Fabricators who weld brackets, frames and seat parts in small cells need a six-axis arc welding robot arm. It stands on the floor beside a fixture and runs MIG/MAG seams for two or three shifts, amid spatter, dust and fume. Torch cables that hang outside an arm catch on fixtures and wear out, so the cable must stay close to the arm in every pose. The robot carries its own wire spool. The arm must hold its load when power fails, and must know its position after a weekend switched off.

The maker builds 400 a year. It has a general machine shop with sheet metal, welding, grinding, painting and assembly, and regional suppliers of castings, forgings, mouldings, extrusions, gears, drives and electronics.

| Need | Target or limit |
|---|---|
| Reach, first axis to wrist centre | 1,470 mm |
| Payload, torch included | 10 kg, centred up to 50 mm ahead of the flange and 50 mm off its axis |
| J1 | ±170°, 163°/s |
| J2 | 155° forward, 90° back, 150°/s |
| J3 | 98° up, 82° down, 169°/s |
| J4 | ±170°, 200°/s |
| J5 | ±119°, 360°/s |
| J6 | ±220°, 600°/s |
| Repeatability at the wire | 0.1 mm |
| Mass, without wire and payload | 200 kg at most |
| Welding | 350 A at 60% duty; torch cable 24 mm thick |
| Wire | EN ISO 544 spool, 300 x 103 mm, 15 kg |
| Protection of motors, gear units and plugs | IP54 |
| Supply, from a separate cabinet | 220 V three-phase, 3.8 kVA |
| Floor | four M16 bolts, 300 mm square |
| Tool flange | ISO 9409-1-63-4-M6 |

The designer's answer:

**What the arm has to hold**

I start with the arm stretched out level, its worst static case. My links are 170 mm from J1 to J2, 560 mm to J3, then 200 mm up and 715 mm out to the wrist centre. That reaches 170 + 560 + √(200² + 715²) = 1,472 mm.

I estimate 16 kg for the lower arm, 27 kg for the elbow with its drives and wire feeder, 9 kg for the forearm and 4 kg for wrist and flange. About J2 the moment is (16 x 0.28 + 27 x 0.56 + 9 x 1.06 + 4 x 1.39 + 10 x 1.50) x 9.81 = 490 N m. About J3 it is (9 x 0.50 + 4 x 0.83 + 10 x 0.94) x 9.81 = 170 N m. About J5 it is (10 x 0.20 + 4 x 0.09) x 9.81 = 23 N m, and J4 sees the same with the wrist bent square. J6 holds 10 x 0.05 x 9.81 = 5 N m.

A parallel link would let the J3 motor sit at the shoulder. But J3 must turn through 180°, and such a link has a dead point at each end of that range. So J3 gets its own drive at the elbow.

**A cable through three axes**

A torch cable beside the forearm would need slack for ±170° of J4, and slack is what catches. I run it through the middle of J4, between the cheeks of a forked forearm, and out through a hollow flange. The J4 axis lies 200 mm above J3, so the cable passes over the J3 drive and enters straight from the feeder behind.

This settles the wrist drives. J4 is a size 32 strain-wave unit with its cam bored to 45 mm. A fixed guard tube of 42 mm lines it, and its end bushes leave 37.4 mm for the 24 mm cable and an 8 mm motor harness. The liner in the flange leaves 32 mm.

J6 can't have its motor at the flange: a 40-frame servo is 110 mm long and the wrist head only 46 mm deep. Both wrist motors therefore lie in the forearm's root, with a belt along the outside of each cheek. J5's belt turns a size 17 strain-wave unit. J6's turns a shaft on the J5 axis, then a bevel pair, then a pinion on a ring gear round the cable: 4 x 2 x 5 = 40 to 1.

Gears have play, so I make it adjustable. The pinion runs in a sleeve bored 0.3 mm off centre, turned until the teeth have 0.02 mm backlash; two shims set the bevels to the same. At the flange that leaves 0.02/35 + 0.02/18.75/5 = 0.8 mrad. With 15 mm of wire out, its tip lies about 91 mm off the J6 axis and can move 0.07 mm.

**Drives**

J1 and J2 each have a 2 kW motor and an RV-80N cycloidal reducer, 121 to 1; J3 has 1 kW and an RV-25N, 108 to 1. Their angular-contact bearings carry the links directly.

| Axis | Gravity, N m | Rated / peak, N m | Motor at full axis speed / allowed, rpm |
|---|---|---|---|
| J1 | 0 | 784 / 1,960 | 3,290 / 3,500 |
| J2 | 490 | 784 / 1,960 | 3,030 / 3,500 |
| J3 | 170 | 245 / 612 | 3,040 / 4,000 |
| J4 | 23 | 70 / 210 | 2,670 / 5,000 |
| J5 | 23 | 27 / 56 | 4,800 / 6,000 |
| J6 | 5 | 11 / 30 | 4,000 / 6,000 |

J5 has the least torque to spare. Every motor has a spring-applied brake; on J2 it holds 12 x 121 = 1,450 N m, and on J5 0.5 x 80 = 40 N m.

**Links**

At 400 a year I choose sand castings. Weldments would need each reducer seat and cable passage as a separate piece, and the volume doesn't justify dies. The castings that J2 swings are aluminium A356; iron with the same walls would weigh 2.7 times as much. The lower arm is hollow with 7 mm walls. At its waist, about 100 x 67 mm, J2's full peak torque gives roughly 35 MPa if I take the section as a plain box. Rounded corners raise that somewhat, but T6 castings yield above 160 MPa. Fatigue at the corners and screw holes must still be worked out. Steel rings spread the J2 and J3 output screws' load over the aluminium; at J4 and J5 the heads bear on it directly, and their pressure has yet to be checked.

The base is grey iron and the turret ductile iron, as the turret takes the blows of the J2 buffers. At J2's peak torque the floor sees at least 1,960 + 66 x 9.81 x 0.17 = 2,070 N m. With the arm over a corner of the foot, that is 2,070/0.424 = 4.9 kN on one bolt, against a proof load of 157 x 830 = 130 kN; the anchors' grip in the buyer's concrete is still to be calculated.

The forearm's covers are moulded ABS. Most plates, lids and brackets are laser cut, the shafts and the tool flange turned, and the pinion and ring gear case-hardened and ground on their flanks.

**Turning the supply round J1**

Two harnesses of 22 mm, a 16 mm welding lead and a gas hose must pass J1. A hollow reducer would need a bore of at least 44 mm and a motor beside it. I keep the motor on the axis and let the cables roll round the reducer's pedestal inside the base, each at its own radius. Ribs guide the lower runs, and a moulded track under the turret guides the upper ones. The harnesses fold at a radius of 77.5 mm; they are loose bundles of cables no thicker than 12 mm, so that is over six diameters. The welding lead folds at 67 mm, only 4.2 diameters, and needs a life test.

**Wire and current**

The feeder sits on the elbow, close to the torch. The spool stays on the turret: at J3 its 15 kg would add 82 N m to J2. All metal that touches the wire is at welding voltage. The feeder therefore stands on four insulators, the torch on a phenolic adapter, the conduit in an acetal block, and the spool on a plastic hub.

**Stops**

Polyurethane buffers meet J1 and J2 1.5° past their range. Whether J2's buffers and backstop, and J3's buffers, take the blow at full speed and load has to be settled by a sum before release. A steel finger on the turret meets the J1 stop at a radius of 187 mm, so peak torque puts 1,960/0.187 = 10.5 kN on it. I estimate that the J1 pads absorb only about 43 J of the 280 J or more that the stretched, loaded arm carries at full speed. The finger is left soft: it bends, spares the castings, and is replaced with the pads. But before release it must be sized to take the other 280 - 43 = 237 J or more, plus what the motor adds, without slipping past the stop, or the arm can strike someone beyond its range. The finger in the model falls short of that. It is S355, 18 mm wide and 22 mm thick, and yields fully at about 22 x 18²/4 x 355 = 630,000 N mm, which is 630/0.030 = 21 kN at the pads. The motor's push leaves 21 - 10.5 = 10.5 kN to slow the arm, so 237 J takes 237/10.5 = 23 mm of travel on a 30 mm lever. Bent that far, about 50°, the finger can slip past. The stop, its screws and both castings have to be worked out along with a stronger one. A test at full speed and load must prove it, as a stiffer finger passes more force to the castings.

**Assembly and service**

The base gets its connector plate and leads while it is open from above. The turret comes with both drives fitted and is bolted from below. Lower arm, elbow and forearm follow, each clocked by a dowel. The wrist goes between the cheeks, then the J5 unit is pushed in from outside. Harnesses go in before the lids close. A lithium cell behind a small door in the connector plate keeps the encoder counts, and a capacitor bridges a change of cell. To change the J4 belt, the torch cable must be unplugged and the wrist harness parted behind the lid.

**Against the brief**

- Reach: met, 1,472 mm.
- Payload: static torque is enough on every axis, with J5 using 23 of 27 N m; at full acceleration it is to be tested.
- Ranges: met axis by axis, but the controller must bar poses in which the arm would hit its own base. J4 and J6 together can twist the torch cable by 170 + 220 = 390° either way; its life is to be tested.
- Speeds: met by motor speed; acceleration under load is to be tested.
- Repeatability: to be tested. J6's play alone can take 0.07 of the 0.1 mm, so the other axes' share must be added up first.
- Mass: met, 174 kg by estimate.
- Welding: the 24 mm cable fits everywhere; heating at 350 A and 60% is to be tested.
- Spool: met, with a hub for 300 x 103 mm.
- Cables close to the arm: missed by the wire conduit. It hangs in one free loop between turret and feeder, which can still catch. Before release it must be held close to the arm, clear of fixtures. That needs a path past J2 and J3 on which the conduit is neither stretched nor kinked in any pose, and the wire still runs freely. The model doesn't have it yet. The harness, welding lead and gas hose also bow out beyond the lower arm, by up to about 160 mm at J2 and 100 mm at J3; they need a closer path, worked out for all of J2's and J3's travel.
- J1 stop: missed at full speed and load, until finger, stop and castings are sized for the blow.
- IP54: to be tested. It covers motors, reducers and plugs; the harness ring, the wrist motors' room and the feeder stay open to the air.
- Two or three shifts amid spatter: not shown. Gear and bearing life must be derived from the welding cycle, and the ABS covers and cable sleeve tried under spatter.
- Supply: to be tested. The motors add up to 5.7 kW, so 3.8 kVA holds only because they don't all pull fully at once.
- Holding at power loss: met by the brakes; J3's holds 4 x 108 = 432 N m, J4's 1.5 x 80 = 120 and J6's 0.5 x 40 = 20. Position when off: to be tested.
- Floor bolts and tool flange: met, with four holes 300 mm square and four M6 on 63 mm.

The castings have some heavy corners, chiefly where the elbow's drum meets its neck, so I want the first ones X-rayed there.

design.py (build123d, millimetres) builds the pieces and their assembly, and ends with product, the parts list, where each made piece names the folder of its shop programs. Part 1 of 6:

FILE: design.py
"""Six-axis arc welding robot with a hollow wrist: reach 1470, payload 10 kg."""
import math
from bisect import bisect
from collections import namedtuple
from functools import cache
from itertools import accumulate

from build123d import *


# ---------------------------------------------------------------- modelling aids
# Along "x" a place (u, v) is (y, z); along "y" it is (x, z); along "z" it is (x, y).
CENTRE = ((0, 0),)
PITCH = {3: 0.5, 4: 0.7, 5: 0.8, 6: 1.0, 8: 1.25, 10: 1.5, 12: 1.75, 16: 2.0, 24: 3.0}
CLEAR = {3: 3.4, 4: 4.5, 5: 5.5, 6: 6.6, 8: 9, 10: 11, 16: 18}
TAP_DRILL = {3: 2.5, 4: 3.3, 5: 4.2, 6: 5.0, 8: 6.8, 10: 8.5, 12: 10.2}
DRILL_POINT, RUN_OUT = 140, 3  # degrees; pitches that a blind hole is drilled past its thread
DRAFT = math.tan(math.radians(1.5))
STOCK = 2.5  # on cast faces that are machined
CAP_HEAD, HEX_KEY = {3: 5.5, 4: 7, 5: 8.5, 6: 10, 8: 13, 10: 16, 16: 24}, {3: 2.5, 4: 3, 5: 4, 6: 5, 8: 6, 10: 8, 16: 14}
BUTTON_HEAD = {3: 5.7, 4: 7.6, 5: 9.5, 6: 10.5, 8: 14}
FIT, TIGHT, SNUG = 0.04, 0.012, 0.008  # a pilot is so much under its seat; a large bearing so tight on its journal or in its seat, and a small one in its seat
CLAMP_GAP = 0.2  # behind a retainer, pulley or gear whose screws clamp a bearing's ring, whatever its width
PUSH = 0.01  # the play of a bearing's ring that is pushed in by hand; of a small bearing only one ring is pressed
PIN, PIN_PLAY = (5, 12), 0.1  # the dowels that clock the links on the reducers
PIN_PRESS, PIN_END_ROOM = 0.02, 1  # the dowels of J4 and J5 are pressed half their length into the bare links, reamed so much under; they slide into the reducers, so far short of the floor

Bore = namedtuple("Bore", "axis d mouth floor at lead pointed", defaults=(CENTRE, 0, 0))  # a round seat, spot face or hole; pointed: the angle of the drill's point in which it ends
Tap = namedtuple("Tap", "axis d mouth floor at blind", defaults=(CENTRE, True))  # a thread from mouth to floor
Flat = namedtuple("Flat", "axis box mouth floor r", defaults=(0,))  # a milled face or window: u0, v0, u1, v1


def point(axis, u, v, h):
    return Vector(*{"x": (h, u, v), "y": (u, h, v), "z": (u, v, h)}[axis])


def polar(r, degrees, centre=(0, 0)):
    return centre[0] + r * math.cos(math.radians(degrees)), centre[1] + r * math.sin(math.radians(degrees))


def ring(pcd, count, start=0, centre=(0, 0)):
    return tuple(polar(pcd / 2, start + 360 * k / count, centre) for k in range(count))


def swung(corners, degrees):
    """Corners (u, v, r) turned about the origin."""
    return [(*polar(math.hypot(u, v), math.degrees(math.atan2(v, u)) + degrees), r) for u, v, r in corners]


def grid(us, vs):
    return tuple((u, v) for u in us for v in vs)


def on(axis, at=(0, 0), h=0, way=1, turn=0):
    """The place whose z points along the axis (or against it), and whose x is turned from u toward v."""
    return Plane(point(axis, *at, h), point(axis, *polar(1, turn), 0), point(axis, 0, 0, way)).location


def rounded(corners):
    """The circles (u, v, r) in the corners (u, v, r) of a polygon, counter-clockwise; r is negative in a hollow corner."""
    corners = [(*c, 0)[:3] for c in corners]
    if sum(a[0] * b[1] - a[1] * b[0] for a, b in zip(corners, corners[1:] + corners[:1])) < 0:
        corners.reverse()
    circles = []
    for before, (u, v, r), after in zip(corners[-1:] + corners[:-1], corners, corners[1:] + corners[:1]):
        a, b = (Vector(p[0] - u, p[1] - v).normalized() for p in (before, after))
        shift = (a + b) * (r / abs(a.cross(b).Z)) if r else Vector()
        circles.append((u + shift.X, v + shift.Y, math.copysign(r, b.cross(a).Z)))
    return circles


def oblong(u0, v0, u1, v1, r=0):
    return rounded([(u0, v0, r), (u1, v0, r), (u1, v1, r), (u0, v1, r)])


def contour(circles, place, inset=0):
    """The closed line that runs round the circles like a belt."""
    circles = [(u, v, r - inset) for u, v, r in circles]
    runs = []
    for a, b in zip(circles, circles[1:] + circles[:1]):
        normal = math.degrees(math.atan2(b[1] - a[1], b[0] - a[0]) - math.acos((a[2] - b[2]) / math.dist(a[:2], b[:2])))
        runs.append((normal, polar(a[2], normal, a), polar(b[2], normal, b)))
    edges = []
    for circle, (came, _, start), (goes, end, onward) in zip(circles, runs[-1:] + runs[:-1], runs):
        if math.dist(start, end) > 1e-6:
            sweep = (goes - came) % 360 - 360 * (circle[2] < 0)
            edges.append(Edge.make_three_point_arc(place(*start), place(*polar(circle[2], came + sweep / 2, circle)), place(*end)))
        if math.dist(end, onward) > 1e-6:
            edges.append(Edge.make_line(place(*end), place(*onward)))
    return Wire(edges)


def sketch(circles, axis="z", h=0, inset=0):
    return Face(contour(circles, lambda u, v: point(axis, u, v, h), inset))


def prism(circles, h0, h1, axis="z", mode=Mode.ADD, inset=0):
    extrude(sketch(circles, axis, h0, inset), h1 - h0, point(axis, 0, 0, 1), mode=mode)


def slab(circles, levels, axis="y", ruled=True):
    """An outline lofted through levels (height, inset): drafted, or crowned if not ruled."""
    return Solid.make_loft([contour(circles, lambda u, v: point(axis, u, v, h), inset) for h, inset in levels], ruled)


def parted(circles, h0, h1, axis="y", parting=0):
    """An outline with draft both ways from the parting."""
    return slab(circles, [(h0, DRAFT * (parting - h0)), (parting, 0), (h1, DRAFT * (h1 - parting))], axis)


def turned(profile, axis="z", at=(0, 0)):
    """A profile of corners (radius, height, rounding) revolved about the axis."""
    half = Face(contour(rounded(profile), lambda r, h: point(axis, at[0] + r, at[1], h)))
    return Solid.revolve(half, 360, Axis(point(axis, *at, 0), point(axis, 0, 0, 1)))


def sector(profile, start, end):
    """A profile of corners (radius, height, rounding) revolved about Z from one angle to another."""
    return Solid.revolve(Face(contour(rounded(profile), lambda r, h: Vector(*polar(r, start), h))), end - start, Axis.Z)


def lathe(profile, axis="z", at=CENTRE, mode=Mode.ADD):
    add([turned(profile, axis, place) for place in at], mode=mode)


def rod(d, h0, h1, axis="z", at=CENTRE, mode=Mode.ADD):
    lathe([(0, h0), (d / 2, h0), (d / 2, h1), (0, h1)], axis, at, mode)


def boss(d, root, tip, axis="y", at=CENTRE, mode=Mode.ADD, r=0):
    """A cast boss or pocket: d across at its tip, wider at its root."""
    lathe([(0, root), (d / 2 + DRAFT * abs(tip - root), root), (d / 2, tip, r), (0, tip)], axis, at, mode)


def blend(solid, r):
    """Adds a body, with a fillet where it meets the piece."""
    add(solid)
    fillet(edges(Select.NEW), r)


def eased(solid, r, axis=Axis.Y):
    """A slab with the edges of its two end faces rounded."""
    ends = solid.faces().sort_by(axis)
    return solid.fillet(r, ends[0].edges() + ends[-1].edges())


def cutters(f):
    """The room that a bore, thread or flat takes out of a piece."""
    if isinstance(f, Flat):
        return [Solid.extrude(sketch(oblong(*f.box, f.r), f.axis, f.mouth), point(f.axis, 0, 0, f.floor - f.mouth))]
    r, way = f.d / 2, math.copysign(1, f.floor - f.mouth)
    profile = [(0, f.mouth), (r, f.mouth), (r, f.floor), (0, f.floor)]
    if isinstance(f, Tap) and f.blind:
        core, end = TAP_DRILL[f.d] / 2, f.floor + way * RUN_OUT * PITCH[f.d]
        profile[3:] = [(core, f.floor), (core, end), (0, end + way * core / math.tan(math.radians(DRILL_POINT / 2)))]
    if isinstance(f, Bore) and f.pointed:
        profile[3] = (0, f.floor + way * r / math.tan(math.radians(f.pointed / 2)))
    if isinstance(f, Bore) and f.lead:
        profile[1:2] = [(r + f.lead, f.mouth), (r, f.mouth + way * f.lead)]
    return [turned(profile, f.axis, place) for place in f.at]


def mark(axis, at, skin, out=1):
    """A zero mark: a dimple that faces its mate across the joint when the axis stands at zero."""
    return Bore(axis, 3, skin + 2 * out, skin - 1.5 * out, (at,), pointed=DRILL_POINT)


def cut(*features, frame=Location()):
    """Machines bores, threads and flats into the piece that is being built."""
    for f in features:
        add([frame * tool for tool in cutters(f)], mode=Mode.SUBTRACT)


def threads(*taps):
    """Tapped holes as the product lists them."""
    return [{"male": False, "d": t.d, "pitch": PITCH[t.d], "from": point(t.axis, *p, t.mouth), "to": point(t.axis, *p, t.floor)} for t in taps for p in t.at]


def flange(a, b, out, up, length, t, r):
    """A right-angle bend along a to b on a sheet's underside, and the straight leg beyond it."""
    a, out, up = Vector(a), Vector(out), Vector(up)
    leg = rounded([(0, 0), (r + t, 0, r + t), (r + t, t + r + length), (r, t + r + length), (r, t, r), (0, t)])
    extrude(Face(contour(leg, lambda u, v: a + out * u + up * v)), (Vector(b) - a).length, (Vector(b) - a).normalized())


def section(x, y0, y1, z0, z1, n, mid, slope):
    """The outline across X at x: y0 to y1 wide at height mid, z0 to z1 high, as full as n (above, below)."""
    y, half, edges = (y0 + y1) / 2, (y1 - y0) / 2, []
    for high, power in zip((z1 - mid, z0 - mid), n):
        lean = min(slope * abs(high), 0.6 * half)
        turns = [k * math.pi / 400 for k in range(401)]
        rise = [abs(math.sin(t)) ** (2 / power) if 0 < k < 400 else 0 for k, t in enumerate(turns)]
        fine = [Vector(x, y + (half - lean * r) * math.copysign(abs(math.cos(t)) ** (2 / power), math.cos(t)), mid + high * r) for t, r in zip(turns, rise)]
        run = [0, *accumulate((b - a).length for a, b in zip(fine, fine[1:]))]
        spots = [(bisect(run, s := run[-1] * k / 12) - 1, s) for k in range(1, 12)]
        points = [fine[0], *(fine[i] + (fine[i + 1] - fine[i]) * ((s - run[i]) / (run[i + 1] - run[i])) for i, s in spots), fine[-1]]
        ways = [Vector(0, -lean, way * high).normalized() * (run[-1] / 12) for way in (1, -1)]
        edges.append(Edge.make_spline(points, ways, parameters=list(range(13)), scale=False))
    return Wire(edges)


def barrel(row, depth):
    """Rows that close an end as a barrel about Z."""
    x, y0, y1, z0, z1, n, mid = row
    y, out = (y0 + y1) / 2, []
    for f in (0.12, 0.2, 0.3, 0.4, 0.5, 0.6, 0.7, 0.8, 0.87, 0.93, 0.97, 0.99, 1):
        fz = 1 - (1 - f) ** 4 * 1.3
        out.append((x + depth * (1 - math.sqrt(1 - f * f)), y + (y0 - y) * f, y + (y1 - y) * f, mid + (z0 - mid) * fz, mid + (z1 - mid) * fz, n, mid))
    return out


def even(rows):
    """Rows at even steps, on curves that pass through the given ones and never overshoot them."""
    flat = [(*r[:5], *r[5], r[6]) for r in rows]
    steps = [math.hypot(b[0] - a[0], max(abs(v - u) for u, v in zip(a[1:5], b[1:5]))) for a, b in zip(flat, flat[1:])]
    rates = [[(v - u) / h for u, v in zip(a, b)] for a, b, h in zip(flat, flat[1:], steps)]
    slopes = [rates[0], *([2 * p * q / (p + q) if p * q > 0 else 0 for p, q in zip(a, b)] for a, b in zip(rates, rates[1:])), rates[-1]]
    out, count = [], min(max(round(sum(steps) / 15), 12), 40)
    for i in range(count):
        s, k = i * sum(steps) / (count - 1), 0
        while k < len(steps) - 1 and s > steps[k]:
            s, k = s - steps[k], k + 1
        t, h = s / steps[k], steps[k]
        r = [(1 + 2 * t) * (1 - t) ** 2 * a + t * (1 - t) ** 2 * h * p + t * t * (3 - 2 * t) * b + t * t * (t - 1) * h * q for a, b, p, q in zip(flat[k], flat[k + 1], slopes[k], slopes[k + 1])]
        out.append((*r[:5], (r[5], r[6]), r[7]))
    return out


def body(rows, wall=0, ends=None):
    """A smooth upright solid through rows (z, x0, x1, y0, y1, fullness, y of the parting); with a wall, the room inside it. ends: radii of its two hubs."""
    if wall:
        near = [(rows[max(k - 1, 0)], rows[min(k + 1, len(rows) - 1)]) for k in range(len(rows))]
        rows = [(r[0], *(r[i] + wall * math.hypot(1, (b[i] - a[i]) / (b[0] - a[0])) * (1 if i % 2 else -1) for i in range(1, 5)), *r[5:]) for r, (a, b) in zip(rows, near)]
    if ends:
        first, last = (rows[0][0] + wall, *rows[0][1:]), (rows[-1][0] - wall, *rows[-1][1:])
        rows = barrel(first, ends[0] - wall) + rows[1:-1] + barrel(last, wall - ends[1])[::-1]
    rows = even(rows)
    near = [(rows[max(k - 1, 0)], rows[min(k + 1, len(rows) - 1)]) for k in range(len(rows))]
    steep = [min(math.hypot(1, max(abs(b[1] - a[1]), abs(b[2] - a[2])) / (b[0] - a[0])), 4) for a, b in near]
    upright = Plane((0, 0, 0), x_dir=(0, 0, 1), z_dir=(0, 1, 0))
    return Solid.make_loft([upright * section(*r, DRAFT * s) for r, s in zip(rows, steep)])


def belt_span(teeth, pitch, length):
    """The centre distance at which a toothed belt of this length sits on two pulleys."""
    b = length - pitch * sum(teeth) / 2
    return (b + math.sqrt(b * b - 2 * (pitch * (teeth[1] - teeth[0]) / math.pi) ** 2)) / 4


# ---------------------------------------------------------------- axes and pose
SHOULDER = (-170, 337)  # J2 on the turret: x, z
LOWER_ARM, ELBOW_OFFSET, FOREARM = 560, 200, 715
YAW, LEAN, RISE, ROLL, DROP = 15, 30.5, 30, 13, 78  # J1; J2 back from upright; forearm above level; J4; J5 down
J4_AXIS, J5_AXIS, J3_AXIS = (0, ELBOW_OFFSET), (-FOREARM, 0), (0, LOWER_ARM)
J1_RANGE, J2_RANGE, OVERRUN = 170, (-155, 90), 1.5  # the buffers of J1 and J2 are met so far past the range

# ---------------------------------------------------------------- bought drives
Servo = namedtuple("Servo", "frame pilot pcd screw plate stator brake length cap shaft shaft_length key rotor")
SERVO_130 = Servo(130, 110, 145, 8, 13, 120, 153, 194, 79, 22, 52, 6, 70)  # 130 frame: pilot 110, bolt circle 145
SERVO_80 = Servo(80, 70, 90, 6, 9, 96, 132, 160, 64, 19, 35, 6, 44)  # 80 frame: pilot 70, bolt circle 90
SERVO_60 = Servo(60, 50, 70, 5, 7, 66, 104, 122, 56, 14, 30, 5, 32)  # 60 frame: pilot 50, bolt circle 70
SERVO_40 = Servo(40, 30, 46, 4, 7, 64, 92, 110, 38, 8, 25, 0, 22)  # 40 frame: pilot 30, bolt circle 46
PILOT_HEIGHT, KEY_PROUD, PLUG_LENGTH, GAP = 3, 2.2, 22, 0.1
END_SCREW = {22: 6, 19: 6, 14: 5}
MOTOR_SOCKET, MOTOR_RIBS = (12, 7), (7, 10)  # across, proud; count, pitch

# Heights count from the face of the case's flange that seats on the motor's side.
Cycloidal = namedtuple("Cycloidal", "od pilot back flange front output face case_pcd case_screw out_pcd out_screw gear reach cord servo")
RV_80 = Cycloidal(189, 160, 22, 22, 46, 140, 52, 174, 8, 112, 10, 38, 44, 2, SERVO_130)
RV_25 = Cycloidal(133, 113, 18, 18, 39, 94, 44, 123, 5, 70, 8, 32, 58, 2, SERVO_80)
CASE_SCREWS, OUTPUT_SCREWS, GEAR_END, PIN_TURN = 16, 12, 30, 15
RATIO = {"J1": 121, "J2": 121, "J3": 108, "J4": 50, "J5": 80}  # of the reducers

Belt = namedtuple("Belt", "teeth pitch length width")  # teeth: motor's pulley, driven pulley
J4_BELT, J5_BELT, J6_BELT = Belt((30, 48), 5, 445, 15), Belt((24, 24), 3, 864, 9), Belt((16, 64), 3, 816, 9)
Groove = namedtuple("Groove", "pitch_line depth root tip back")  # pitch line over the tips; the groove's depth, and its radii at root and tip; the belt's back
HTD, HTD_FLARE = {5: Groove(0.57, 2.16, 1.56, 0.5, 1.7), 3: Groove(0.38, 1.28, 0.91, 0.3, 1.2)}, 7  # pulleys 5M and 3M of JB/T 7512.2; degrees a flank

# ---------------------------------------------------------------- base
FOOT, FOOT_EDGE, BASE_TOP, BASE_BORE, NECK_R = 184, 17, 160, 165, 174
BASE_FLOOR = 22  # carries the pedestal's tilting moment to the wall and the anchors
FLARE_Z, FLARE_HALF = (15, BASE_TOP + STOCK), (182, 173.2)  # from the square foot to the round neck
BASE_ROWS = [(FLARE_Z[0] + (FLARE_Z[1] - FLARE_Z[0]) * (0.1 * t + 0.9 * t**2.4), FLARE_HALF[0] + (FLARE_HALF[1] - FLARE_HALF[0]) * t, 2 + 10 * (1 - t) ** 5) for t in (k / 15 for k in range(16))]  # z, half width, fullness
J1_MOTOR_Z = 250
J1_CASE_Z = J1_MOTOR_Z - RV_80.reach
J1_OUT_Z = J1_CASE_Z - RV_80.face
PEDESTAL_D, PEDESTAL_BORE, PEDESTAL_TOP, PEDESTAL_UNDER = 158, 138, J1_OUT_Z + 4, J1_OUT_Z - 18
BOX_HALF, BOX_TOP, BOX_FACE, BOX_WINDOW = 126, 139, 198, (-114, 28, 114, 124)  # connector box on the far side
STOP_FACE, STOP_BACK, STOP_PAD = -162, -150, 40  # the floor of the J1 stop's pocket, and the thickened wall behind it
J1_STOP, J1_STOP_FOOT, J1_STOP_NOSE, J1_STOP_GRIP = (-31, 139, 31, 161, 35.5), 10, 8.5, 4  # y0, z0, y1, z1, height; the pocket's ends take the blow
PAD, PAD_FLOOR, POCKET_PLAY = (20, 22, 12), 4, 0.05  # polyurethane pads on the J1 stop's flanks: high, long, thick; what lies under the screw's head
PAD_AT = (J1_STOP[3] - PAD[0] / 2, J1_STOP[4] - PAD[1] / 2)
BOLT_SEAT, FLOOR_BOLTS = 20, grid((-150, 150), (-150, 150))
BOLT_HEAD = BOLT_SEAT + 3  # an anchor bolt goes on into the foundation; its buried length is left off
HARNESS_D, LEAD_D, HOSE_D = 22, 16, 6  # the robot's two harnesses, the welding lead, the gas hose
# Each of them rolls round J1 in a lane of its own: low between ribs on the base's floor, high in a track under the turret
Lane = namedtuple("Lane", "d r low high")
LANES = {"C1": Lane(HARNESS_D, 122, 33, 188), "C2": Lane(HARNESS_D, 151, 33, 188), "C3": Lane(LEAD_D, 98.5, 30, 164), "gas": Lane(HOSE_D, 87, 30, 164)}
DIVIDERS, RIB, RIB_ARC, SQUEEZE = (109.5, 136.5), (7, 3, 10), (212, 370), 0.5  # ribs: high, wide at top and foot; a clamp's ways are so much under their cables
CLAMP_R, CLAMP_TURN, CLAMP_SPAN, CLAMP_H = DIVIDERS[1], 178, (84, 163.5), 38  # holds their fixed ends
CLAMP_WAYS = {name: (lane.r, 15) for name, lane in LANES.items()} | {"gas": (92, 30)}  # radius, height
# A bridge roofs the fixed leads behind the connectors; the upper runs glide over it on two slides
BRIDGE_Z, BRIDGE_ARC = (129, 139), (52, 170)
Slide = namedtuple("Slide", "inner outer seat")
SLIDES, SLIDE_T, SLIDE_RAMP, SLIDE_BOSS = {"inner": Slide(83, 106, 141), "outer": Slide(118, 158, BASE_TOP)}, 8, 4, 18
SLIDE_SCREWS = {name: tuple(polar((s.inner + s.outer) / 2, turn) for turn in (BRIDGE_ARC[0] + 10, sum(BRIDGE_ARC) / 2, BRIDGE_ARC[1] - 10)) for name, s in SLIDES.items()}
EARTH_R, EARTH_TURN, OUTLET_Z = 128, 40, 116
BASE_CUTS = {
    "sole": Flat("z", (-FOOT - 5, -FOOT - 5, FOOT + 5, BOX_FACE + 10), -STOCK, 0),
    "bolt holes": Bore("z", CLEAR[16], 0, BOLT_SEAT, FLOOR_BOLTS),
    "clamp screw": Tap("z", 5, 0, BASE_FLOOR, (polar(CLAMP_R, CLAMP_TURN),), False),
    "floor dowels": Bore("z", 10, 0, 12, ((-165, 100), (165, -100))),
    "earth screw": Tap("z", 6, 0, BASE_FLOOR, (polar(EARTH_R, EARTH_TURN),), False),
    "head face": Bore("z", 132, PEDESTAL_UNDER - STOCK, PEDESTAL_UNDER),
    "rim": Bore("z", 2 * NECK_R + 20, BASE_TOP + STOCK, BASE_TOP),
    "pedestal": Bore("z", PEDESTAL_D + 8, BASE_TOP, PEDESTAL_TOP),
    "pilot": Bore("z", RV_80.output, PEDESTAL_TOP, J1_OUT_Z, lead=0.8),
    "output holes": Bore("z", CLEAR[10], J1_OUT_Z, PEDESTAL_UNDER, ring(RV_80.out_pcd, OUTPUT_SCREWS)),
    "dowel hole": Bore("z", PIN[0] + PIN_PLAY, J1_OUT_Z, PEDESTAL_UNDER, ring(RV_80.out_pcd, 1, PIN_TURN)),
    "grease outlet": Tap("z", 8, J1_OUT_Z, PEDESTAL_UNDER + 2, CENTRE, False),
    "inner slide seats": Bore("z", SLIDE_BOSS + 6, SLIDES["inner"].seat + STOCK, SLIDES["inner"].seat, SLIDE_SCREWS["inner"]),
    "inner slide screws": Tap("z", 5, SLIDES["inner"].seat, BRIDGE_Z[0], SLIDE_SCREWS["inner"], False),
    "outer slide screws": Tap("z", 5, BASE_TOP, BASE_TOP - 11, SLIDE_SCREWS["outer"]),
    "hose hole": Bore("y", 10, PEDESTAL_D / 2 + 3, PEDESTAL_BORE / 2 - 3, ((0, OUTLET_Z),)),
    "J1 zero mark": mark("y", (0, BASE_TOP - 6), NECK_R),
    "bolt seats": Bore("z", 36, 70, BOLT_SEAT, FLOOR_BOLTS),
    "box face": Flat("y", (-BOX_HALF - 8, -5, BOX_HALF + 8, BOX_TOP + 5), BOX_FACE + 7, BOX_FACE),
    "plate screws": Tap("y", 5, BOX_FACE, BOX_FACE - 11, grid((-118, -56, 118), (20, 132))),
    "stop pocket": Flat("x", (J1_STOP[0] - POCKET_PLAY, J1_STOP[1] - 6, J1_STOP[2] + POCKET_PLAY, BASE_TOP + 12), STOP_FACE - 12, STOP_FACE, 5.5),
    "stop screws": Tap("x", 8, STOP_FACE, STOP_BACK + 1, grid((-20, 20), ((J1_STOP[1] + J1_STOP[3]) / 2,)), False),
}
PLATE_T, CONNECTOR_T, PLATE_BOX = 3, 5, (-124, 13, 124, 139)
SOCKETS, SOCKET_WINDOW, SOCKET_SCREWS = ((-90, 76), (-22, 76)), (17.5, 43), grid((-16, 16), (-51.5, 51.5))  # heavy connector size 16B: window 35 x 86, holes 32 x 103, 57 over its levers
WELD_INLET, GAS_INLET, GREASE_OUTLET = (Bore("z", d + 0.5, CONNECTOR_T, 0, ((30, z),)) for d, z in ((24, 49), (16, 84), (12, 110)))
BOARD_AT, BOARD_SIZE, BOARD_HOLES, BOARD_T, STANDOFF = (85, 76), (50, 88), grid((-20, 20), (-39, 39)), 1.6, 8
BATTERY_DOOR, BATTERY_SCREWS = (30, 55), grid((0,), (-50, 50))  # carries the board, and comes off by itself for a change of cell
CELL_AT, CELL_HOLES = (9, 26), ((15, 23.25), (3, -23.25))  # the AA holder's plus pin, and its two pegs

# ---------------------------------------------------------------- turret
SKIRT_Z, DECK_Z, TURRET_WALL, DRUM_R, DRUM_Y = 163, 243, 8, 102, (-55, 54)
THROAT_ROWS = [(z, *row, (4, 2.6), 0) for z, *row in [(168, -164, -20, -90, 50), (200, -199, -24, -122, 52), (245, -231, -56, -96, 52), (285, -253, -74, -62, 51), (315, -264, -78, -50, 50)]]
J2_MOTOR_Y, J2_MOTOR_TURN, RECESS_R, SCOOP_R, SCOOP_Y = -12, 6, 90, 124, 60
J2_CASE_Y = J2_MOTOR_Y + RV_80.reach
ARM_FACE_Y = J2_CASE_Y + RV_80.face  # both reducers' outputs
J1_BOSS_R, MOTOR_WALL, GREASE_PCD = 102, 15, 146
JUNCTION_AT, JUNCTION_TILT, JUNCTION, JUNCTION_WINDOW = (196, 0, 262), 30, (44, 42), (28, 26)
JUNCTION_FRAME = Pos(JUNCTION_AT) * Rot(0, 90 - JUNCTION_TILT, 0)
CROWN_Z, STOP_SEAT_Z, EYE_AT, EYE_SHANK, RAIL_FACE = 450, 440, (-176, 0), 20.5, -175
J2_STOP = (-212, -16, -192, 76, 20)  # x0, y0, x1, y1, thickness; the backstop behind the buffers, in a groove in the crown whose walls take the blow either way
DECK_HOLE, HARNESS_HOLE, LEAD_HOLE, BUSH_D, BUSH_SEAT = (98, -82), (-40, 200), (20, 200), 44, 52
# A steel finger meets the J1 stop's pads flat on. It bears the drive's peak torque; in a crash at full speed it bends, spares the castings, and is renewed
FINGER, FINGER_HALF, FINGER_TIP, FINGER_SCREW_Z = (176.5, 141, 198.5, 205), 9, 164, 195  # x0, z0, x1, z1; its flanks taper below FINGER_TIP
FINGER_BOSS = (160, 181, 202, 215, 40)  # x0, z0, x1, z1, half width
# The lower arm's flanks meet two buffers at the ends of J2's range, and the backstop after 11 of their stroke
J2_BUFFER, BUFFER_PLATE, BUFFER_SCREWS = (50, 28), 4, grid((0,), (-14, 14))  # square, high
Seat = namedtuple("Seat", "at tilt met backstop")  # where it lies on the turret; J2 at the buffer and at the backstop
SEATS = {"rear": Seat((20, 125, 244), 0, J2_RANGE[1] + OVERRUN, 95), "front": Seat((-131.5, 141, 188), -49, J2_RANGE[0] - OVERRUN, -163.5)}
SEAT_FRAMES = {name: Pos(seat.at) * Rot(0, seat.tilt, 0) for name, seat in SEATS.items()}
SEAT_CUTS = {
    "rear": (Flat("z", (-35, -33, 35, 35), STOCK + 3, 0, 8.5), Tap("z", 6, 0, -15, BUFFER_SCREWS, False)),
    "front": (Flat("z", (-45, -31, 31, 44), 45, 0, 8.5), Tap("z", 6, 0, -12, BUFFER_SCREWS)),
}
FRONT_BRACKET = [(-159, SKIRT_Z + 0.3, 2.5), (-117.5, 211, 4), (-85, 211, 4), (-85, SKIRT_Z + 0.3, 4)]
# The harness track hangs from bosses in the dome, in two quadrants; the turret's clamp lies against its start, and a clip holds C1 beyond
TRACK_START, TRACK_TOP, TRACK_WALL, TRACK_BOSS, HOLDER_T, CLIP_TURN = 177, 202.5, 3, 18, 15, 50
TRACK_SCREWS = tuple(polar(CLAMP_R, turn) for turn in (15, 75))
TRACK_TURNS, HOLDER_Y = (TRACK_START, TRACK_START + 90), -0.2
HANGERS = tuple(p[:2] for turn, places in (*((turn, TRACK_SCREWS) for turn in TRACK_TURNS), (TRACK_START, [(CLAMP_R, HOLDER_Y - HOLDER_T / 2)]), (CLIP_TURN, [(CLAMP_R, 0)]))
                for p in swung([(*p, 0) for p in places], turn))
TURRET_CUTS = {
    "J1 case face": Bore("z", 2 * J1_BOSS_R + 10, J1_CASE_Z - STOCK - 1, J1_CASE_Z),
    "J1 case pilot": Bore("z", RV_80.pilot, J1_CASE_Z, J1_CASE_Z + RV_80.back + 2, lead=0.8),
    "J1 case screws": Tap("z", 8, J1_CASE_Z, J1_CASE_Z + 16, ring(RV_80.case_pcd, CASE_SCREWS)),
    "J1 motor face": Flat("z", (-66, -100, 100, 100), J1_MOTOR_Z + 24, J1_MOTOR_Z),
    "J1 motor pilot": Bore("z", SERVO_130.pilot, J1_MOTOR_Z - MOTOR_WALL, J1_MOTOR_Z),
    "J1 motor screws": Tap("z", 8, J1_MOTOR_Z - MOTOR_WALL, J1_MOTOR_Z, ring(SERVO_130.pcd, 4, 45), False),
    "J1 grease": Tap("z", 6, J1_MOTOR_Z - MOTOR_WALL, J1_MOTOR_Z, ring(GREASE_PCD, 1, 90), False),
    "hanger faces": Bore("z", TRACK_BOSS + 8, TRACK_TOP - STOCK, TRACK_TOP, HANGERS),
    "hanger screws": Tap("z", 5, TRACK_TOP, TRACK_TOP + 13, HANGERS),
    "finger slot": Flat("x", (-FINGER_HALF - POCKET_PLAY, FINGER_BOSS[1] - 8, FINGER_HALF + POCKET_PLAY, FINGER[3] + 6.5), FINGER_BOSS[2] + 1, FINGER[0], 6.5),
    "finger screw": Tap("x", 6, FINGER[0], NECK_R - TURRET_WALL - 1, ((0, FINGER_SCREW_Z),), False),
    "deck seat": Bore("z", BUSH_SEAT, DECK_Z + 4, DECK_Z - 2, (DECK_HOLE,)),
    "deck hole": Bore("z", BUSH_D, DECK_Z - 2, DECK_Z - 16, (DECK_HOLE,)),
    "crown": Flat("z", (-230, -24, -156, 58), CROWN_Z + 6, CROWN_Z),
    "stop groove": Flat("z", (J2_STOP[0] - POCKET_PLAY, -32, J2_STOP[2] + POCKET_PLAY, 66), CROWN_Z, STOP_SEAT_Z, 8.5),
    "eye": Tap("z", 12, CROWN_Z, CROWN_Z - EYE_SHANK - 3, (EYE_AT,)),
    "stop screws": Tap("z", 8, STOP_SEAT_Z, STOP_SEAT_Z - 12.5, grid(((J2_STOP[0] + J2_STOP[2]) / 2,), (-6, 20))),
    "drum face": Bore("y", 2 * DRUM_R + 10, SCOOP_Y + 1, DRUM_Y[1], (SHOULDER,)),
    "J2 shroud": Bore("y", RV_80.od + 2, DRUM_Y[1], J2_CASE_Y, (SHOULDER,), 0.8),
    "J2 case pilot": Bore("y", RV_80.pilot, J2_CASE_Y, J2_CASE_Y - RV_80.back - 2, (SHOULDER,), 0.8),
    "J2 motor pilot": Bore("y", SERVO_130.pilot, J2_MOTOR_Y + MOTOR_WALL, J2_MOTOR_Y - STOCK, (SHOULDER,)),
    "J2 case screws": Tap("y", 8, J2_CASE_Y, J2_CASE_Y - 16, ring(RV_80.case_pcd, CASE_SCREWS, 0, SHOULDER)),
    "harness seat": Bore("y", BUSH_SEAT, NECK_R + STOCK + 1, NECK_R, (HARNESS_HOLE, LEAD_HOLE)),
    "harness hole": Bore("y", BUSH_D, NECK_R, BASE_BORE - 14, (HARNESS_HOLE, LEAD_HOLE)),
    "J2 motor face": Bore("y", 2 * RECESS_R - 6, J2_MOTOR_Y - STOCK - 1, J2_MOTOR_Y, (SHOULDER,)),
    "J2 motor screws": Tap("y", 8, J2_MOTOR_Y, J2_MOTOR_Y + MOTOR_WALL, ring(SERVO_130.pcd, 4, 45 + J2_MOTOR_TURN, SHOULDER), False),
    "J2 grease": Tap("y", 6, J2_MOTOR_Y, J2_MOTOR_Y + MOTOR_WALL, ring(GREASE_PCD, 1, 90 + J2_MOTOR_TURN, SHOULDER), False),
    "rail face": Flat("y", (-36, 178, 66, 230), RAIL_FACE - STOCK - 1, RAIL_FACE),
    "rail screws": Tap("y", 8, RAIL_FACE, RAIL_FACE + 19, ((-12, 214), (42, 214), (15, 192)), False),
    "J1 zero mark": mark("y", (0, SKIRT_Z + 5), NECK_R),
    "J2 zero mark": mark("x", (DRUM_Y[1] - 5, SHOULDER[1]), SHOULDER[0] - DRUM_R + 1, -1),
}
JUNCTION_CUTS = {
    "face": Flat("z", (-52, -50, 52, 50), STOCK + 2, 0),
    "screws": Tap("z", 4, 0, -8, grid((-35, 35), (-33, 33))),
}
LID_T = 2

# ---------------------------------------------------------------- lower arm
ARM_PARTING, ARM_WALL, ARM_HUBS, ARM_NEAR, ARM_FAR, ARM_SKIRT = 106, 7, (106, 72), 78, 150, 66
ARM_ROWS = [(z, x0, x1, ARM_NEAR, y1, (3.5, 5.5), ARM_PARTING) for z, x0, x1, y1 in [
    (-106, -113, 106, 147), (40, -100, 97, 147), (78, -80, 73, 147), (115, -65, 60, 147), (160, -55, 58, 146), (210, -47, 59, 146), (290, -41, 59, 145),
    (345, -42, 58, 145), (400, -46, 56, 145), (460, -53, 55, 146), (510, -66, 63, 147), (LOWER_ARM + 72, -72, 72, 147)]]
HUB_PLATE, SUMP, CLAMP_RING_T = ARM_FACE_Y + 14, 3.5, 4  # steel rings spread the screws' preload over the aluminium
BUFFERS, BUFFER_D, BUFFER_Y, BUFFER_BUSH = ((-35, 457), (35, 457)), 26, (52, 74), (18, 12, 8.5)  # steel core: diameter, how deep it stands in the arm, room for the screw's head
CLAMPS, CLAMP_PITCH, SLEEVE_D = ((2, 190), (6, 400)), 56, 26  # harness saddles on the far side
STOP_FLANKS, LUG_Y = (J2_STOP[0] - SHOULDER[0], J2_STOP[2] - SHOULDER[0]), ARM_PARTING + 4
# Two lugs meet the J2 stop flat on, behind and ahead
ARM_LUGS = (swung([(STOP_FLANKS[0], 80, 3), (STOP_FLANKS[0], 116, 1.5), (-64, 103, 4), (-68, 58, 3)], SEATS["rear"].backstop),
            swung([(STOP_FLANKS[1], 89, 3), (STOP_FLANKS[1], 121, 1.5), (4, 121, 4), (20, 87, 3)], SEATS["front"].backstop))
STRIKER, STRIKER_WALL = (28, 26), 16  # the flats that cover the buffers: half their length, how deep they stand; the wall behind them
STRIKER_Y = {"rear": (98, ARM_FAR + STOCK), "front": (ARM_PARTING - 2, 167)}
Hub = namedtuple("Hub", "at rv skirt opening cover")
HUBS = {"J2": Hub((0, 0), RV_80, 100, 136, 164), "J3": Hub(J3_AXIS, RV_25, 67, 90, 116)}
ARM_CUTS = {}
for joint, hub in HUBS.items():
    recess = ARM_FACE_Y - hub.rv.face + hub.rv.front + 2
    ARM_CUTS |= {
        f"{joint} skirt": Bore("y", 2 * hub.skirt + 8 + 40 * (joint == "J2"), ARM_SKIRT - STOCK, ARM_SKIRT, (hub.at,)),
        f"{joint} recess": Bore("y", hub.rv.pilot + 4, ARM_SKIRT, recess, (hub.at,)),
        f"{joint} pilot": Bore("y", hub.rv.output, recess, ARM_FACE_Y, (hub.at,), 0.8),
        f"{joint} holes": Bore("y", CLEAR[hub.rv.out_screw], ARM_FACE_Y, HUB_PLATE, ring(hub.rv.out_pcd, OUTPUT_SCREWS, 0, hub.at)),
        f"{joint} dowel hole": Bore("y", PIN[0] + PIN_PLAY, ARM_FACE_Y, HUB_PLATE, ring(hub.rv.out_pcd, 1, PIN_TURN, hub.at)),
        f"{joint} sump": Bore("y", 16, ARM_FACE_Y - STOCK, ARM_FACE_Y + SUMP, (hub.at,), pointed=118),
        f"{joint} drain": Tap("y", 6, ARM_FACE_Y + SUMP, HUB_PLATE, (hub.at,), False),  # across the reducer from its grease nipple
        f"{joint} cover face": Bore("y", hub.cover + 10, ARM_FAR + STOCK, ARM_FAR, (hub.at,)),
        f"{joint} head face": Bore("y", hub.opening - 2, HUB_PLATE + STOCK, HUB_PLATE, (hub.at,)),
        f"{joint} cover screws": Tap("y", 4, ARM_FAR, ARM_FAR - 8, ring(hub.cover - 13, 4, 45, hub.at)),
    }
ARM_CUTS |= {
    "buffer faces": Bore("y", BUFFER_D + 10, BUFFER_Y[1] - STOCK, BUFFER_Y[1], BUFFERS),
    "buffer seats": Bore("y", BUFFER_BUSH[0], BUFFER_Y[1], BUFFER_Y[1] + BUFFER_BUSH[1], BUFFERS),
    "buffer screws": Tap("y", 8, BUFFER_Y[1] + BUFFER_BUSH[1], ARM_PARTING - 2, BUFFERS, False),
    "J2 zero mark": mark("x", (ARM_SKIRT + 5, 0), 1 - HUBS["J2"].skirt, -1),
    "J3 zero mark": mark("x", (ARM_SKIRT + 5, LOWER_ARM), HUBS["J3"].skirt - 1),
    "saddle faces": Flat("y", (-50, CLAMPS[0][1] - 32, 66, CLAMPS[1][1] + 20), ARM_FAR + STOCK, ARM_FAR),
    "saddle screws": Tap("y", 5, ARM_FAR, ARM_FAR - 20, tuple((x + side * CLAMP_PITCH / 2, z) for x, z in CLAMPS for side in (-1, 1)), False),
}

# ---------------------------------------------------------------- elbow
J3_CASE_Y = ARM_FACE_Y - RV_25.face
J3_MOTOR_Y, J3_MOTOR_TURN, J3_MOTOR_WALL = J3_CASE_Y - RV_25.reach, 15, 12
ELBOW_R, ELBOW_Y, ELBOW_RECESS, ELBOW_WALL, NECK_Y = 75.5, (-55, 58), 66, 7, 48
NECK = [(-1, 0, 82), (-56, 101, -16), (-115, 178, 34), (-150, 178, 34), (-56, 80, 128)]  # circles of the outline: x, z, r
NECK_CROWN = [(-48, 24), (-45, 14), (-38, 7), (-26, 2.5), (-13, 0.7), (0, 0), (13, 0.7), (26, 2.5), (38, 7), (45, 14), (48, 24)]  # y, inset
SEAM_X = -231
TUBE = [(SEAM_X - STOCK, 83), (-214, 92, 30), (-165, 91, 200), (-72, 77)]  # x, radius, rounding
J4_MOTOR_X, LID_X, CASE_FLOOR_X, J4_CASE_X = -96, -53, -86, -214
J4_MOTOR = (-belt_span(*J4_BELT[:3]), ELBOW_OFFSET)
BELT_CASE = [(*J4_AXIS, 76), (J4_MOTOR[0] - 30, ELBOW_OFFSET + 25, 12), (J4_MOTOR[0] - 30, ELBOW_OFFSET - 25, 12)]
BELT_ROOM = [(*J4_AXIS, 60), (J4_MOTOR[0] - 22, ELBOW_OFFSET + 22, 8), (J4_MOTOR[0] - 22, ELBOW_OFFSET - 22, 8)]
LID_SCREWS = tuple((y, ELBOW_OFFSET + side * z) for y, z in ((J4_MOTOR[0] - 36, 18), (-75, 52), (40, 55)) for side in (-1, 1))
SHELF_Z, LUG = 86, [(20, -10, 6), (84, 24, 30), (122, 52, 22), (124, 88.5, 6), (20, 88.5, 6)]
GLAND_AT, GLAND_FACE, GLAND_PLATE_D, GLAND_BORE, HARNESS_IN = (-99, 54), -51, 68, 42, (-136, 84)
ELBOW_STOPS, ELBOW_STOP_D, ELBOW_STOP_Y = ((-98, 49), (82, 74)), 24, 70  # meet the buffers
USER_PAD_X, USER_PAD_TOP, USER_PAD_FOOT, USER_PAD_HALF = (-160, -110), (296, 289), 270, 26  # on the barrel; it is cored out from inside
SHELF_SCREWS = grid((72, 108), (-26, 26))
Wave = namedtuple("Wave", "od pilot case_pcd output out_pcd bore hub hub_pcd")
# Strain wave unit of J4: its cam is bored to 45 and takes the robot's own shaft, which runs in a 6812 on each side of the cam;
# the one in the unit's output floats, the one behind the pulley is clamped on both rings and takes the cam's thrust
SHG_32 = Wave(142, 120, 132, 118, 84, 45, 84, 74)
J4_OUT_X, J4_HUB_X, J4_BEARING, J4_BEARING_X, J4_INPUT_BEARING_X = -237, -170, (60, 78, 10), -98, -220
J4_RETAINER_X, J4_RETAINER_D, J4_RETAINER_PCD = J4_BEARING_X + J4_BEARING[2], 100, 90
ELBOW_CUTS = {
    "drum face": Bore("y", 2 * ELBOW_R + 8, ELBOW_Y[1] + STOCK, ELBOW_Y[1]),
    "J3 shroud": Bore("y", RV_25.od + 2, ELBOW_Y[1], J3_CASE_Y, lead=0.8),
    "J3 case pilot": Bore("y", RV_25.pilot, J3_CASE_Y, J3_CASE_Y - RV_25.back - 2, lead=0.8),
    "J3 case screws": Tap("y", 5, J3_CASE_Y, J3_CASE_Y - 14, ring(RV_25.case_pcd, CASE_SCREWS)),
    "harness seat": Bore("y", BUSH_SEAT, NECK_Y + 20, NECK_Y - 2, (HARNESS_IN,)),
    "harness hole": Bore("y", BUSH_D, NECK_Y - 2, NECK_Y - 12, (HARNESS_IN,)),
    "J3 motor face": Bore("y", 2 * ELBOW_RECESS - 6, J3_MOTOR_Y - STOCK - 1, J3_MOTOR_Y),
    "J3 motor pilot": Bore("y", SERVO_80.pilot, J3_MOTOR_Y, J3_MOTOR_Y + J3_MOTOR_WALL, lead=0.5),
    "J3 motor screws": Tap("y", 6, J3_MOTOR_Y, J3_MOTOR_Y + J3_MOTOR_WALL, ring(SERVO_80.pcd, 4, 45 - J3_MOTOR_TURN), False),
    "J3 grease": Tap("y", 6, J3_MOTOR_Y, J3_MOTOR_Y + J3_MOTOR_WALL, ring(98, 1, 90 - J3_MOTOR_TURN), False),
    "gland face": Bore("y", GLAND_PLATE_D + 4, GLAND_FACE - 8, GLAND_FACE, (GLAND_AT,)),
    "gland screws": Tap("y", 4, GLAND_FACE, GLAND_FACE + 7, ring(55, 4, 0, GLAND_AT)),
    "J4 motor face": Flat("y", (J4_MOTOR_X - 34, ELBOW_OFFSET - 76, J4_MOTOR_X, ELBOW_OFFSET + 76), J4_MOTOR[0] - 46, J4_MOTOR[0] + 33, 10.5),
    "seam": Bore("x", 190, SEAM_X - STOCK - 2, SEAM_X, (J4_AXIS,)),
    "J4 shroud": Bore("x", SHG_32.od + 2, SEAM_X, J4_CASE_X, (J4_AXIS,), 0.8),
    "J4 case pilot": Bore("x", SHG_32.pilot, J4_CASE_X, J4_CASE_X + 22, (J4_AXIS,), 0.8),
    "J4 case screws": Tap("x", 5, J4_CASE_X, J4_CASE_X + 12, ring(SHG_32.case_pcd, 12, 0, J4_AXIS)),
    "lid face": Flat("x", (J4_MOTOR[0] - 50, ELBOW_OFFSET - 84, 84, ELBOW_OFFSET + 84), LID_X + STOCK + 5, LID_X),
    "lid screws": Tap("x", 4, LID_X, LID_X - 9, LID_SCREWS),
    "J4 retainer face": Bore("x", J4_RETAINER_D + 2, CASE_FLOOR_X, J4_RETAINER_X - CLAMP_GAP, (J4_AXIS,)),
    "J4 retainer screws": Tap("x", 4, J4_RETAINER_X - CLAMP_GAP, J4_RETAINER_X - 9, ring(J4_RETAINER_PCD, 4, 0, J4_AXIS)),
    "J4 bearing": Bore("x", J4_BEARING[1] - TIGHT, J4_RETAINER_X - CLAMP_GAP, J4_BEARING_X, (J4_AXIS,), 0.5),
    "J4 bearing shoulder": Bore("x", J4_BEARING[1] - 5, J4_BEARING_X, J4_BEARING_X - 6, (J4_AXIS,)),
    "J4 motor pilot": Bore("x", SERVO_60.pilot + 2, CASE_FLOOR_X, J4_MOTOR_X, (J4_MOTOR,)),
    "J4 motor screws": Tap("x", 4, CASE_FLOOR_X, J4_MOTOR_X, ring(SERVO_60.pcd, 4, 45, J4_MOTOR), False),  # the motor shifts 0.75 each way on them, for the belt's tension
    "shelf face": Flat("z", (22, -56, 132, 56), SHELF_Z + STOCK + 2, SHELF_Z),
    "shelf screws": Tap("z", 6, SHELF_Z, SHELF_Z - 11, SHELF_SCREWS),
    "J3 zero mark": mark("x", (ELBOW_Y[1] - 5, 0), ELBOW_R - 1.3),
    "J4 zero mark": mark("y", (SEAM_X + 5, ELBOW_OFFSET), -92, -1),
}
GUARD_TUBE, GUARD_X = (42, 1.5), (-253, LID_X + PLATE_T + 4)
COLLAR_D, COLLAR_SCREWS = 66, Tap("z", 4, PLATE_T, 0, ring(55, 3, 90), False)  # the tube stays in place when the lid comes off for a change of belt
J4_SHAFT_END, J4_SHAFT_D, J4_PULLEY_X, J4_PULLEY_PCD, J4_BELT_X = -70, 64, (-82, -63), 52.5, -80

# ---------------------------------------------------------------- forearm and its covers
CHEEK = rounded([(-761, -51, 37), (-700, -50, 200), (-510, -31, 900), (-358, -45, 500), (-265, -62, 14), (-243, 36, 14), (-305, 84, 18), (-560, 65, 900), (-682, 50.5, 120), (-761, 53, 37)])
RIM_Y, TRAY_Y, CHEEK_WALL, FORK_Y, FORK_TIP_Y, TRAY_END = 72, 58, 5, 52, 61.5, (-560, -640)  # the trays run out, and the cheeks' tips are solid
ROOT = [(SEAM_X - 1 + STOCK, 83), (-247, 83, 6), (-261, 65, 10), (-300, 52)]
ROOT_FACE_X, ROOT_BORE, GUIDE_SEAT = -248.5, 62, (66, J4_OUT_X - 3)
# A deck joins the cheeks as far as the wrist's swing allows, and a floor closes the section under it; the motors' plugs are reached behind the floor
FORK_DECK_X, FORK_FLOOR = -590, (-545, -31.5, -410, -25)
FORK_SIDE = [(-250, -47, 6), (-302, -47, 3), (-302, -95, 6), (-800, -95, 6), (-800, 112, 6), (-630, 112, 6), (-630, 50, 3), (-438, 68, 900), (-310, 77, 10), (-250, 34, 6)]
COVER_SCREWS = ((-740, 39), (-739, -39), (-554, 56), (-554, -27), (-401, -33), (-401, 68), (-259, 36), (-281, -50))
COVER_TOP, COVER_WALL, COVER_EDGE, COVER_SEAT, COVER_HOLE = 100.5, 2.8, (89, 6), RIM_Y + 3, 5.2
COVER_GATE, COVER_WEB = (-310.5, 83), polar(6, 40, COVER_SCREWS[6])  # a web joins the rearmost boss fully to the wall
CREASE = [(-790, -7, 2), (-490, 27, 80), (-385, -56, 2), (-385, -130, 2), (-790, -130, 2)]
CREASE_LEVELS = ((0.4, 1.5, 1.5), (-0.4, -1.5, -1.5), (-11.5, -46, -9))  # its lip, the foot of its step, and the foot of the facet: shift in x and z, height over the cover's top
FLUTES, FLUTE_W, FLUTE_DEPTH = (((-417, 49), (-343, -28)), ((-384, 43), (-317, -27)), ((-352, 34), (-294, -30))), 9, 1
WRIST_MOTOR_Z, MOTOR_SEAT_Y, BELT_Y = 45, 60, 76.5
J5_MOTOR, J6_MOTOR = ((-FOREARM + math.sqrt(belt_span(*b[:3]) ** 2 - WRIST_MOTOR_Z**2), WRIST_MOTOR_Z) for b in (J5_BELT, J6_BELT))
MOTOR_PLATE, PLATE_SLOTS = [(-34, -32, 4), (34, -32, 4), (34, 7, 4), (21, 7, 2), (21, 21, 3), (-21, 21, 3), (-21, 7, 2), (-34, 7, 4)], grid((-28, 28), (-25, 0))
# The strain wave unit of size 17 goes in from outside the far cheek; its input shaft runs in two ball bearings, one on each side of the cam
J5_SEAT_Y, J5_BOSS_Y, J5_OD, J5_FLANGE_T, J5_BODY, J5_CASE_PCD = 66, 59.5, 80, 3.5, 62, 72
J5_OUT_Y, J5_OUTPUT, J5_OUT_PCD, J5_PIN = 28, 38, 27, (3, 8)
J5_CAM_Y, J5_INPUT_BEARING, J5_INPUT_BEARINGS_Y, J5_SHAFT_Y = (44, 56), (10, 19, 5), (38.5, 65), (BELT_Y - 1.5, BELT_Y + 8.5)
# The near cheek's 6812 lies between a shoulder and a retainer, so that both cheeks take the wrist's side load
J5_BEARING, J5_RETAINER_Y, J5_RETAINER = (60, 78, 10), RIM_Y + CLAMP_GAP, (36.5, 47, 108)  # retainer: its radii, and half its angle
J5_BEARING_Y, J5_RETAINER_SCREWS = J5_RETAINER_Y - J5_BEARING[2], tuple(polar(43.3, turn) for turn in (-100, -35, 35, 100))
FOREARM_CUTS = {
    "seam": Bore("x", 180, SEAM_X - 1 + STOCK + 3, SEAM_X - 1),
    "pilot": Bore("x", SHG_32.output, SEAM_X - 1, J4_OUT_X, lead=0.8),
    "guide seat": Bore("x", GUIDE_SEAT[0], J4_OUT_X, GUIDE_SEAT[1]),
    "bore": Bore("x", ROOT_BORE, GUIDE_SEAT[1], ROOT_FACE_X - 4),
    "head face": Bore("x", 96, ROOT_FACE_X - 4, ROOT_FACE_X),
    "output holes": Bore("x", CLEAR[6], J4_OUT_X, ROOT_FACE_X, ring(SHG_32.out_pcd, 8, 22.5)),
    "dowel hole": Bore("x", PIN[0] - PIN_PRESS, J4_OUT_X, ROOT_FACE_X, ring(SHG_32.out_pcd, 1)),
    "J5 seat": Bore("y", J5_OD + 1, RIM_Y, J5_SEAT_Y, (J5_AXIS,)),
    "J5 pilot": Bore("y", J5_BODY, J5_SEAT_Y, J5_BOSS_Y - 2, (J5_AXIS,), 0.5),
    "J5 case screws": Tap("y", 3, J5_SEAT_Y, J5_BOSS_Y - 0.5, ring(J5_CASE_PCD, 12, 15, J5_AXIS), False),
    "J5 bearing": Bore("y", J5_BEARING[1] - TIGHT, -RIM_Y, -J5_BEARING_Y, (J5_AXIS,), 0.5),
    "J5 bearing shoulder": Bore("y", J5_BEARING[1] - 5, -J5_BEARING_Y, -J5_BOSS_Y + 2, (J5_AXIS,)),
    "J5 retainer screws": Tap("y", 3, -RIM_Y, -RIM_Y + 7.5, tuple((u - FOREARM, v) for u, v in J5_RETAINER_SCREWS)),
    "J4 zero mark": mark("y", (SEAM_X - 6, 0), -88, -1),
    "J5 zero mark": mark("z", (-FOREARM, 65), 51.5),
}
for name, side, (x, z) in (("far", 1, J5_MOTOR), ("near", -1, J6_MOTOR)):
    FOREARM_CUTS |= {
        f"{name} rim": Flat("y", (-770, -95, -241, 95), side * 90, side * RIM_Y),
        f"{name} cover screws": Tap("y", 4, side * RIM_Y, side * (RIM_Y - 9), COVER_SCREWS),
        f"{name} motor seat": Flat("y", (x - 38, z - 36, x + 38, z + 11), side * RIM_Y, side * MOTOR_SEAT_Y, 8.5),
        f"{name} motor head seat": Flat("y", (x - 23, z - 10, x + 23, z + 24), side * RIM_Y, side * MOTOR_SEAT_Y, 6.5),
        f"{name} motor window": Flat("y", (x - 23, z - 21.5, x + 23, z + 21.5), side * MOTOR_SEAT_Y, side * (FORK_Y - 1), 4.5),
        f"{name} socket notch": Flat("y", (x - 9, z - 29.5, x + 9, z - 8), side * MOTOR_SEAT_Y, side * (FORK_Y - 1), 4.5),
        f"{name} plate screws": Tap("y", 4, side * MOTOR_SEAT_Y, side * (FORK_Y - 1), tuple((x + u, z + v) for u, v in PLATE_SLOTS), False),
    }

# ---------------------------------------------------------------- wrist: J5 is its y axis, the tool points to -x
HEAD_R, HEAD_X, EAR_Y, FAR_EAR_R, NEAR_EAR_R, STEM, BULGE = 57, (-64, -110), (20, 57.5), 46, 31, 26, 58.5
GEAR_MODULE, J6_TEETH, SHIFT, BACKLASH = 1, (14, 70), 0.3, 0.02  # both gears are case-hardened, then ground on their flanks; the eccentric sleeve sets this backlash
BEVEL_MODULE, BEVEL_TEETH, BEVEL_FACE, BEVEL_THINNING = 1.25, (15, 30), 7, 0.1  # two shims set the bevel pair's backlash to 0.02
PINION_Y = -GEAR_MODULE * sum(J6_TEETH) / 2
PINION_BEARING, PINION_BEARINGS_X, PINION_TEETH_X, CIRCLIP = (10, 22, 6), (27, 83), (95, 106.5), (23, 1.1)
PINION_SLEEVE_D, PINION_SLEEVE_X, ECCENTRIC = 27, (24, 92.5), 0.3  # a turn of 15 degrees moves the pinion 0.08 toward the ring gear
CROSS_BEARING, CROSS_BEARINGS_Y, CROSS_FLANGE, CROSS_PCD = (10, 26, 8), (62.5, 70.5), (84, 87, 26), 18  # angular contact bearings, back to back
CROSS_SEAL = (14, 22, 4)  # keeps the gears' grease off the J6 belt
BEVEL_BORE, BEVEL_HUBS, BEVEL_FLAT = 8, ((14, 20), (16, 22)), 0.5  # hubs of pinion and wheel: diameter, back from the apex
EAR_BORE, EAR_FLOOR, ACCESS_D, CAP_T, TRUNNION_PCD, HEAD_PCD, HEAD_PILOT, HOLLOW = 44, 22, 36, 5, 51, 100, 86, 36
J6_BEARING, J6_BEARING_X, RING_X, RETAINER_X, SEAL = (50, 80, 13), 111, 126, 133, (56, 70, 6)
GEAR_X, HUB_END_X, GEAR_PCD, GEAR_BORE, GEAR_WEB = (96, 106), 107, 43, 49.98, (100, 104)  # the ring gear is pressed onto the flange's ground journal, which centres it
FLANGE_X, FLANGE_D, FLANGE_PCD, FLANGE_RECESS, DOWEL = (134, 144), 80, 63, 40, 6  # ISO 9409-1-63-4-M6
PINION_AT, SLEEVE_AT = (PINION_Y, 0), (PINION_Y, ECCENTRIC)
SLEEVE_SCREWS, GREASE_PLUGS = grid((-44, -56), (PINION_Y,)), ((0, -40), (-100, 0))
WRIST_CUTS = {
    "head face": Bore("x", 2 * HEAD_R + 16, HEAD_X[1] - STOCK - 2, HEAD_X[1]),
    "pilot": Bore("x", HEAD_PILOT, HEAD_X[1], -HUB_END_X + 0.2, lead=0.5),
    "gear room": Bore("x", 76, -HUB_END_X + 0.2, -GEAR_X[0] + 2),
    "hollow": Bore("x", HOLLOW + 2, -GEAR_X[0] + 2, HEAD_X[0] + 4),
    "sleeve bore": Bore("x", PINION_SLEEVE_D, HEAD_X[1], -PINION_SLEEVE_X[0], (SLEEVE_AT,)),
    "sleeve shoulder": Bore("x", PINION_SLEEVE_D - 4, -PINION_SLEEVE_X[0], -14, (SLEEVE_AT,)),
    "head screws": Tap("x", 4, HEAD_X[1], HEAD_X[1] + 11.5, ring(HEAD_PCD, 8, 22.5)),
    "far face": Bore("y", 2 * FAR_EAR_R + 8, EAR_Y[1] + STOCK + 2, EAR_Y[1]),
    "cup": Bore("y", J5_OD + 2, EAR_Y[1], J5_OUT_Y + 2),
    "output pilot": Bore("y", J5_OUTPUT, J5_OUT_Y + 2, J5_OUT_Y, lead=0.5),
    "output holes": Bore("y", CLEAR[5], J5_OUT_Y, EAR_Y[0] - 3, ring(J5_OUT_PCD, 6)),
    "dowel hole": Bore("y", J5_PIN[0] - PIN_PRESS, J5_OUT_Y, EAR_Y[0] - 3, ring(J5_OUT_PCD, 1, 30)),
    "near face": Bore("y", J5_BEARING[1] + 4, -EAR_Y[1] - STOCK - 2, -EAR_Y[1]),
    "bevel room": Bore("y", EAR_BORE, -EAR_Y[1], -EAR_FLOOR, lead=0.5),
    "cap seat": Bore("y", ACCESS_D, -EAR_FLOOR, -EAR_Y[0] + 3),
    "head seat": Bore("y", ACCESS_D, EAR_Y[0] - 3, EAR_Y[0] + 1),
    "sleeve screw wells": Bore("z", 10, 46, 23, SLEEVE_SCREWS),
    "sleeve screws": Tap("z", 5, 23, PINION_SLEEVE_D / 2 - 0.5, SLEEVE_SCREWS, False),
    "grease inlet": Tap("z", 5, NEAR_EAR_R + 1, EAR_BORE / 2 - 1, GREASE_PLUGS[:1], False),
    "grease outlet well": Bore("z", 7, HEAD_R + 1, HEAD_R - 9, GREASE_PLUGS[1:]),
    "grease outlet": Tap("z", 5, HEAD_R - 9, 37, GREASE_PLUGS[1:], False),
    "J5 zero mark": mark("z", (0, EAR_Y[1] - 5), FAR_EAR_R),
    "trunnion screws": Tap("y", 3, -EAR_Y[1], -EAR_Y[1] + 8, ring(TRUNNION_PCD, 4, 45)),
}
LINER_BORE, LINER_END = 32, 139  # keeps the torch cable off the ring gear
LINER_SEAL, LINER_GROOVE = (35, 1.5), Bore("z", 37.5, 131, 129)  # keeps the grease out of the bore

# ---------------------------------------------------------------- torch
ADAPTER_D, ADAPTER_X, ADAPTER_SPIGOT, SENSOR_SCREW_X = 90, (154, 171), 78, 163
LIMITER_D, LIMITER_LENGTH, LIMITER_HEAD = 9, 10.5, (11, 1.5)  # headed steel sleeves take the screws' preload off the laminate
SENSOR_D, SENSOR_X, CLAMP_RING_X, NECK_X = 88, 192, 201, 315
BOOT = [(42.5, 201), (42.5, 226, 8), (33, 232, 2), (33, 243, 6), (29, 250, 6), (28, 262, 6), (22.5, 269, 3), (22.5, 304, 4), (12, 315)]
NECK_D, NECK_BEND_X, NECK_BEND, NECK_BEND_R, NOZZLE = 19, 430, 35, 70, (65, 82, 146)  # nozzle: holder, its start and end, from the bend
TORCH_CABLE_D = 24

# ---------------------------------------------------------------- wire feeder, on the elbow
FEEDER_X, FEEDER_Y, FEEDER_Z, SHEET_T, SHEET_R, DOOR_DEPTH = (58, 255), (-95, 55), (110, 268), 2, 2, 38
WINDOWS = ([(84, 230, 6), (149, 230, 6), (149, 186, 10), (126, 163, 10), (84, 163, 6)], [(175, 230, 6), (240, 230, 6), (240, 163, 6), (198, 163, 10), (175, 186, 10)])
PANE_T, PULL = 2, (149.5, 134, 174.5, 180)
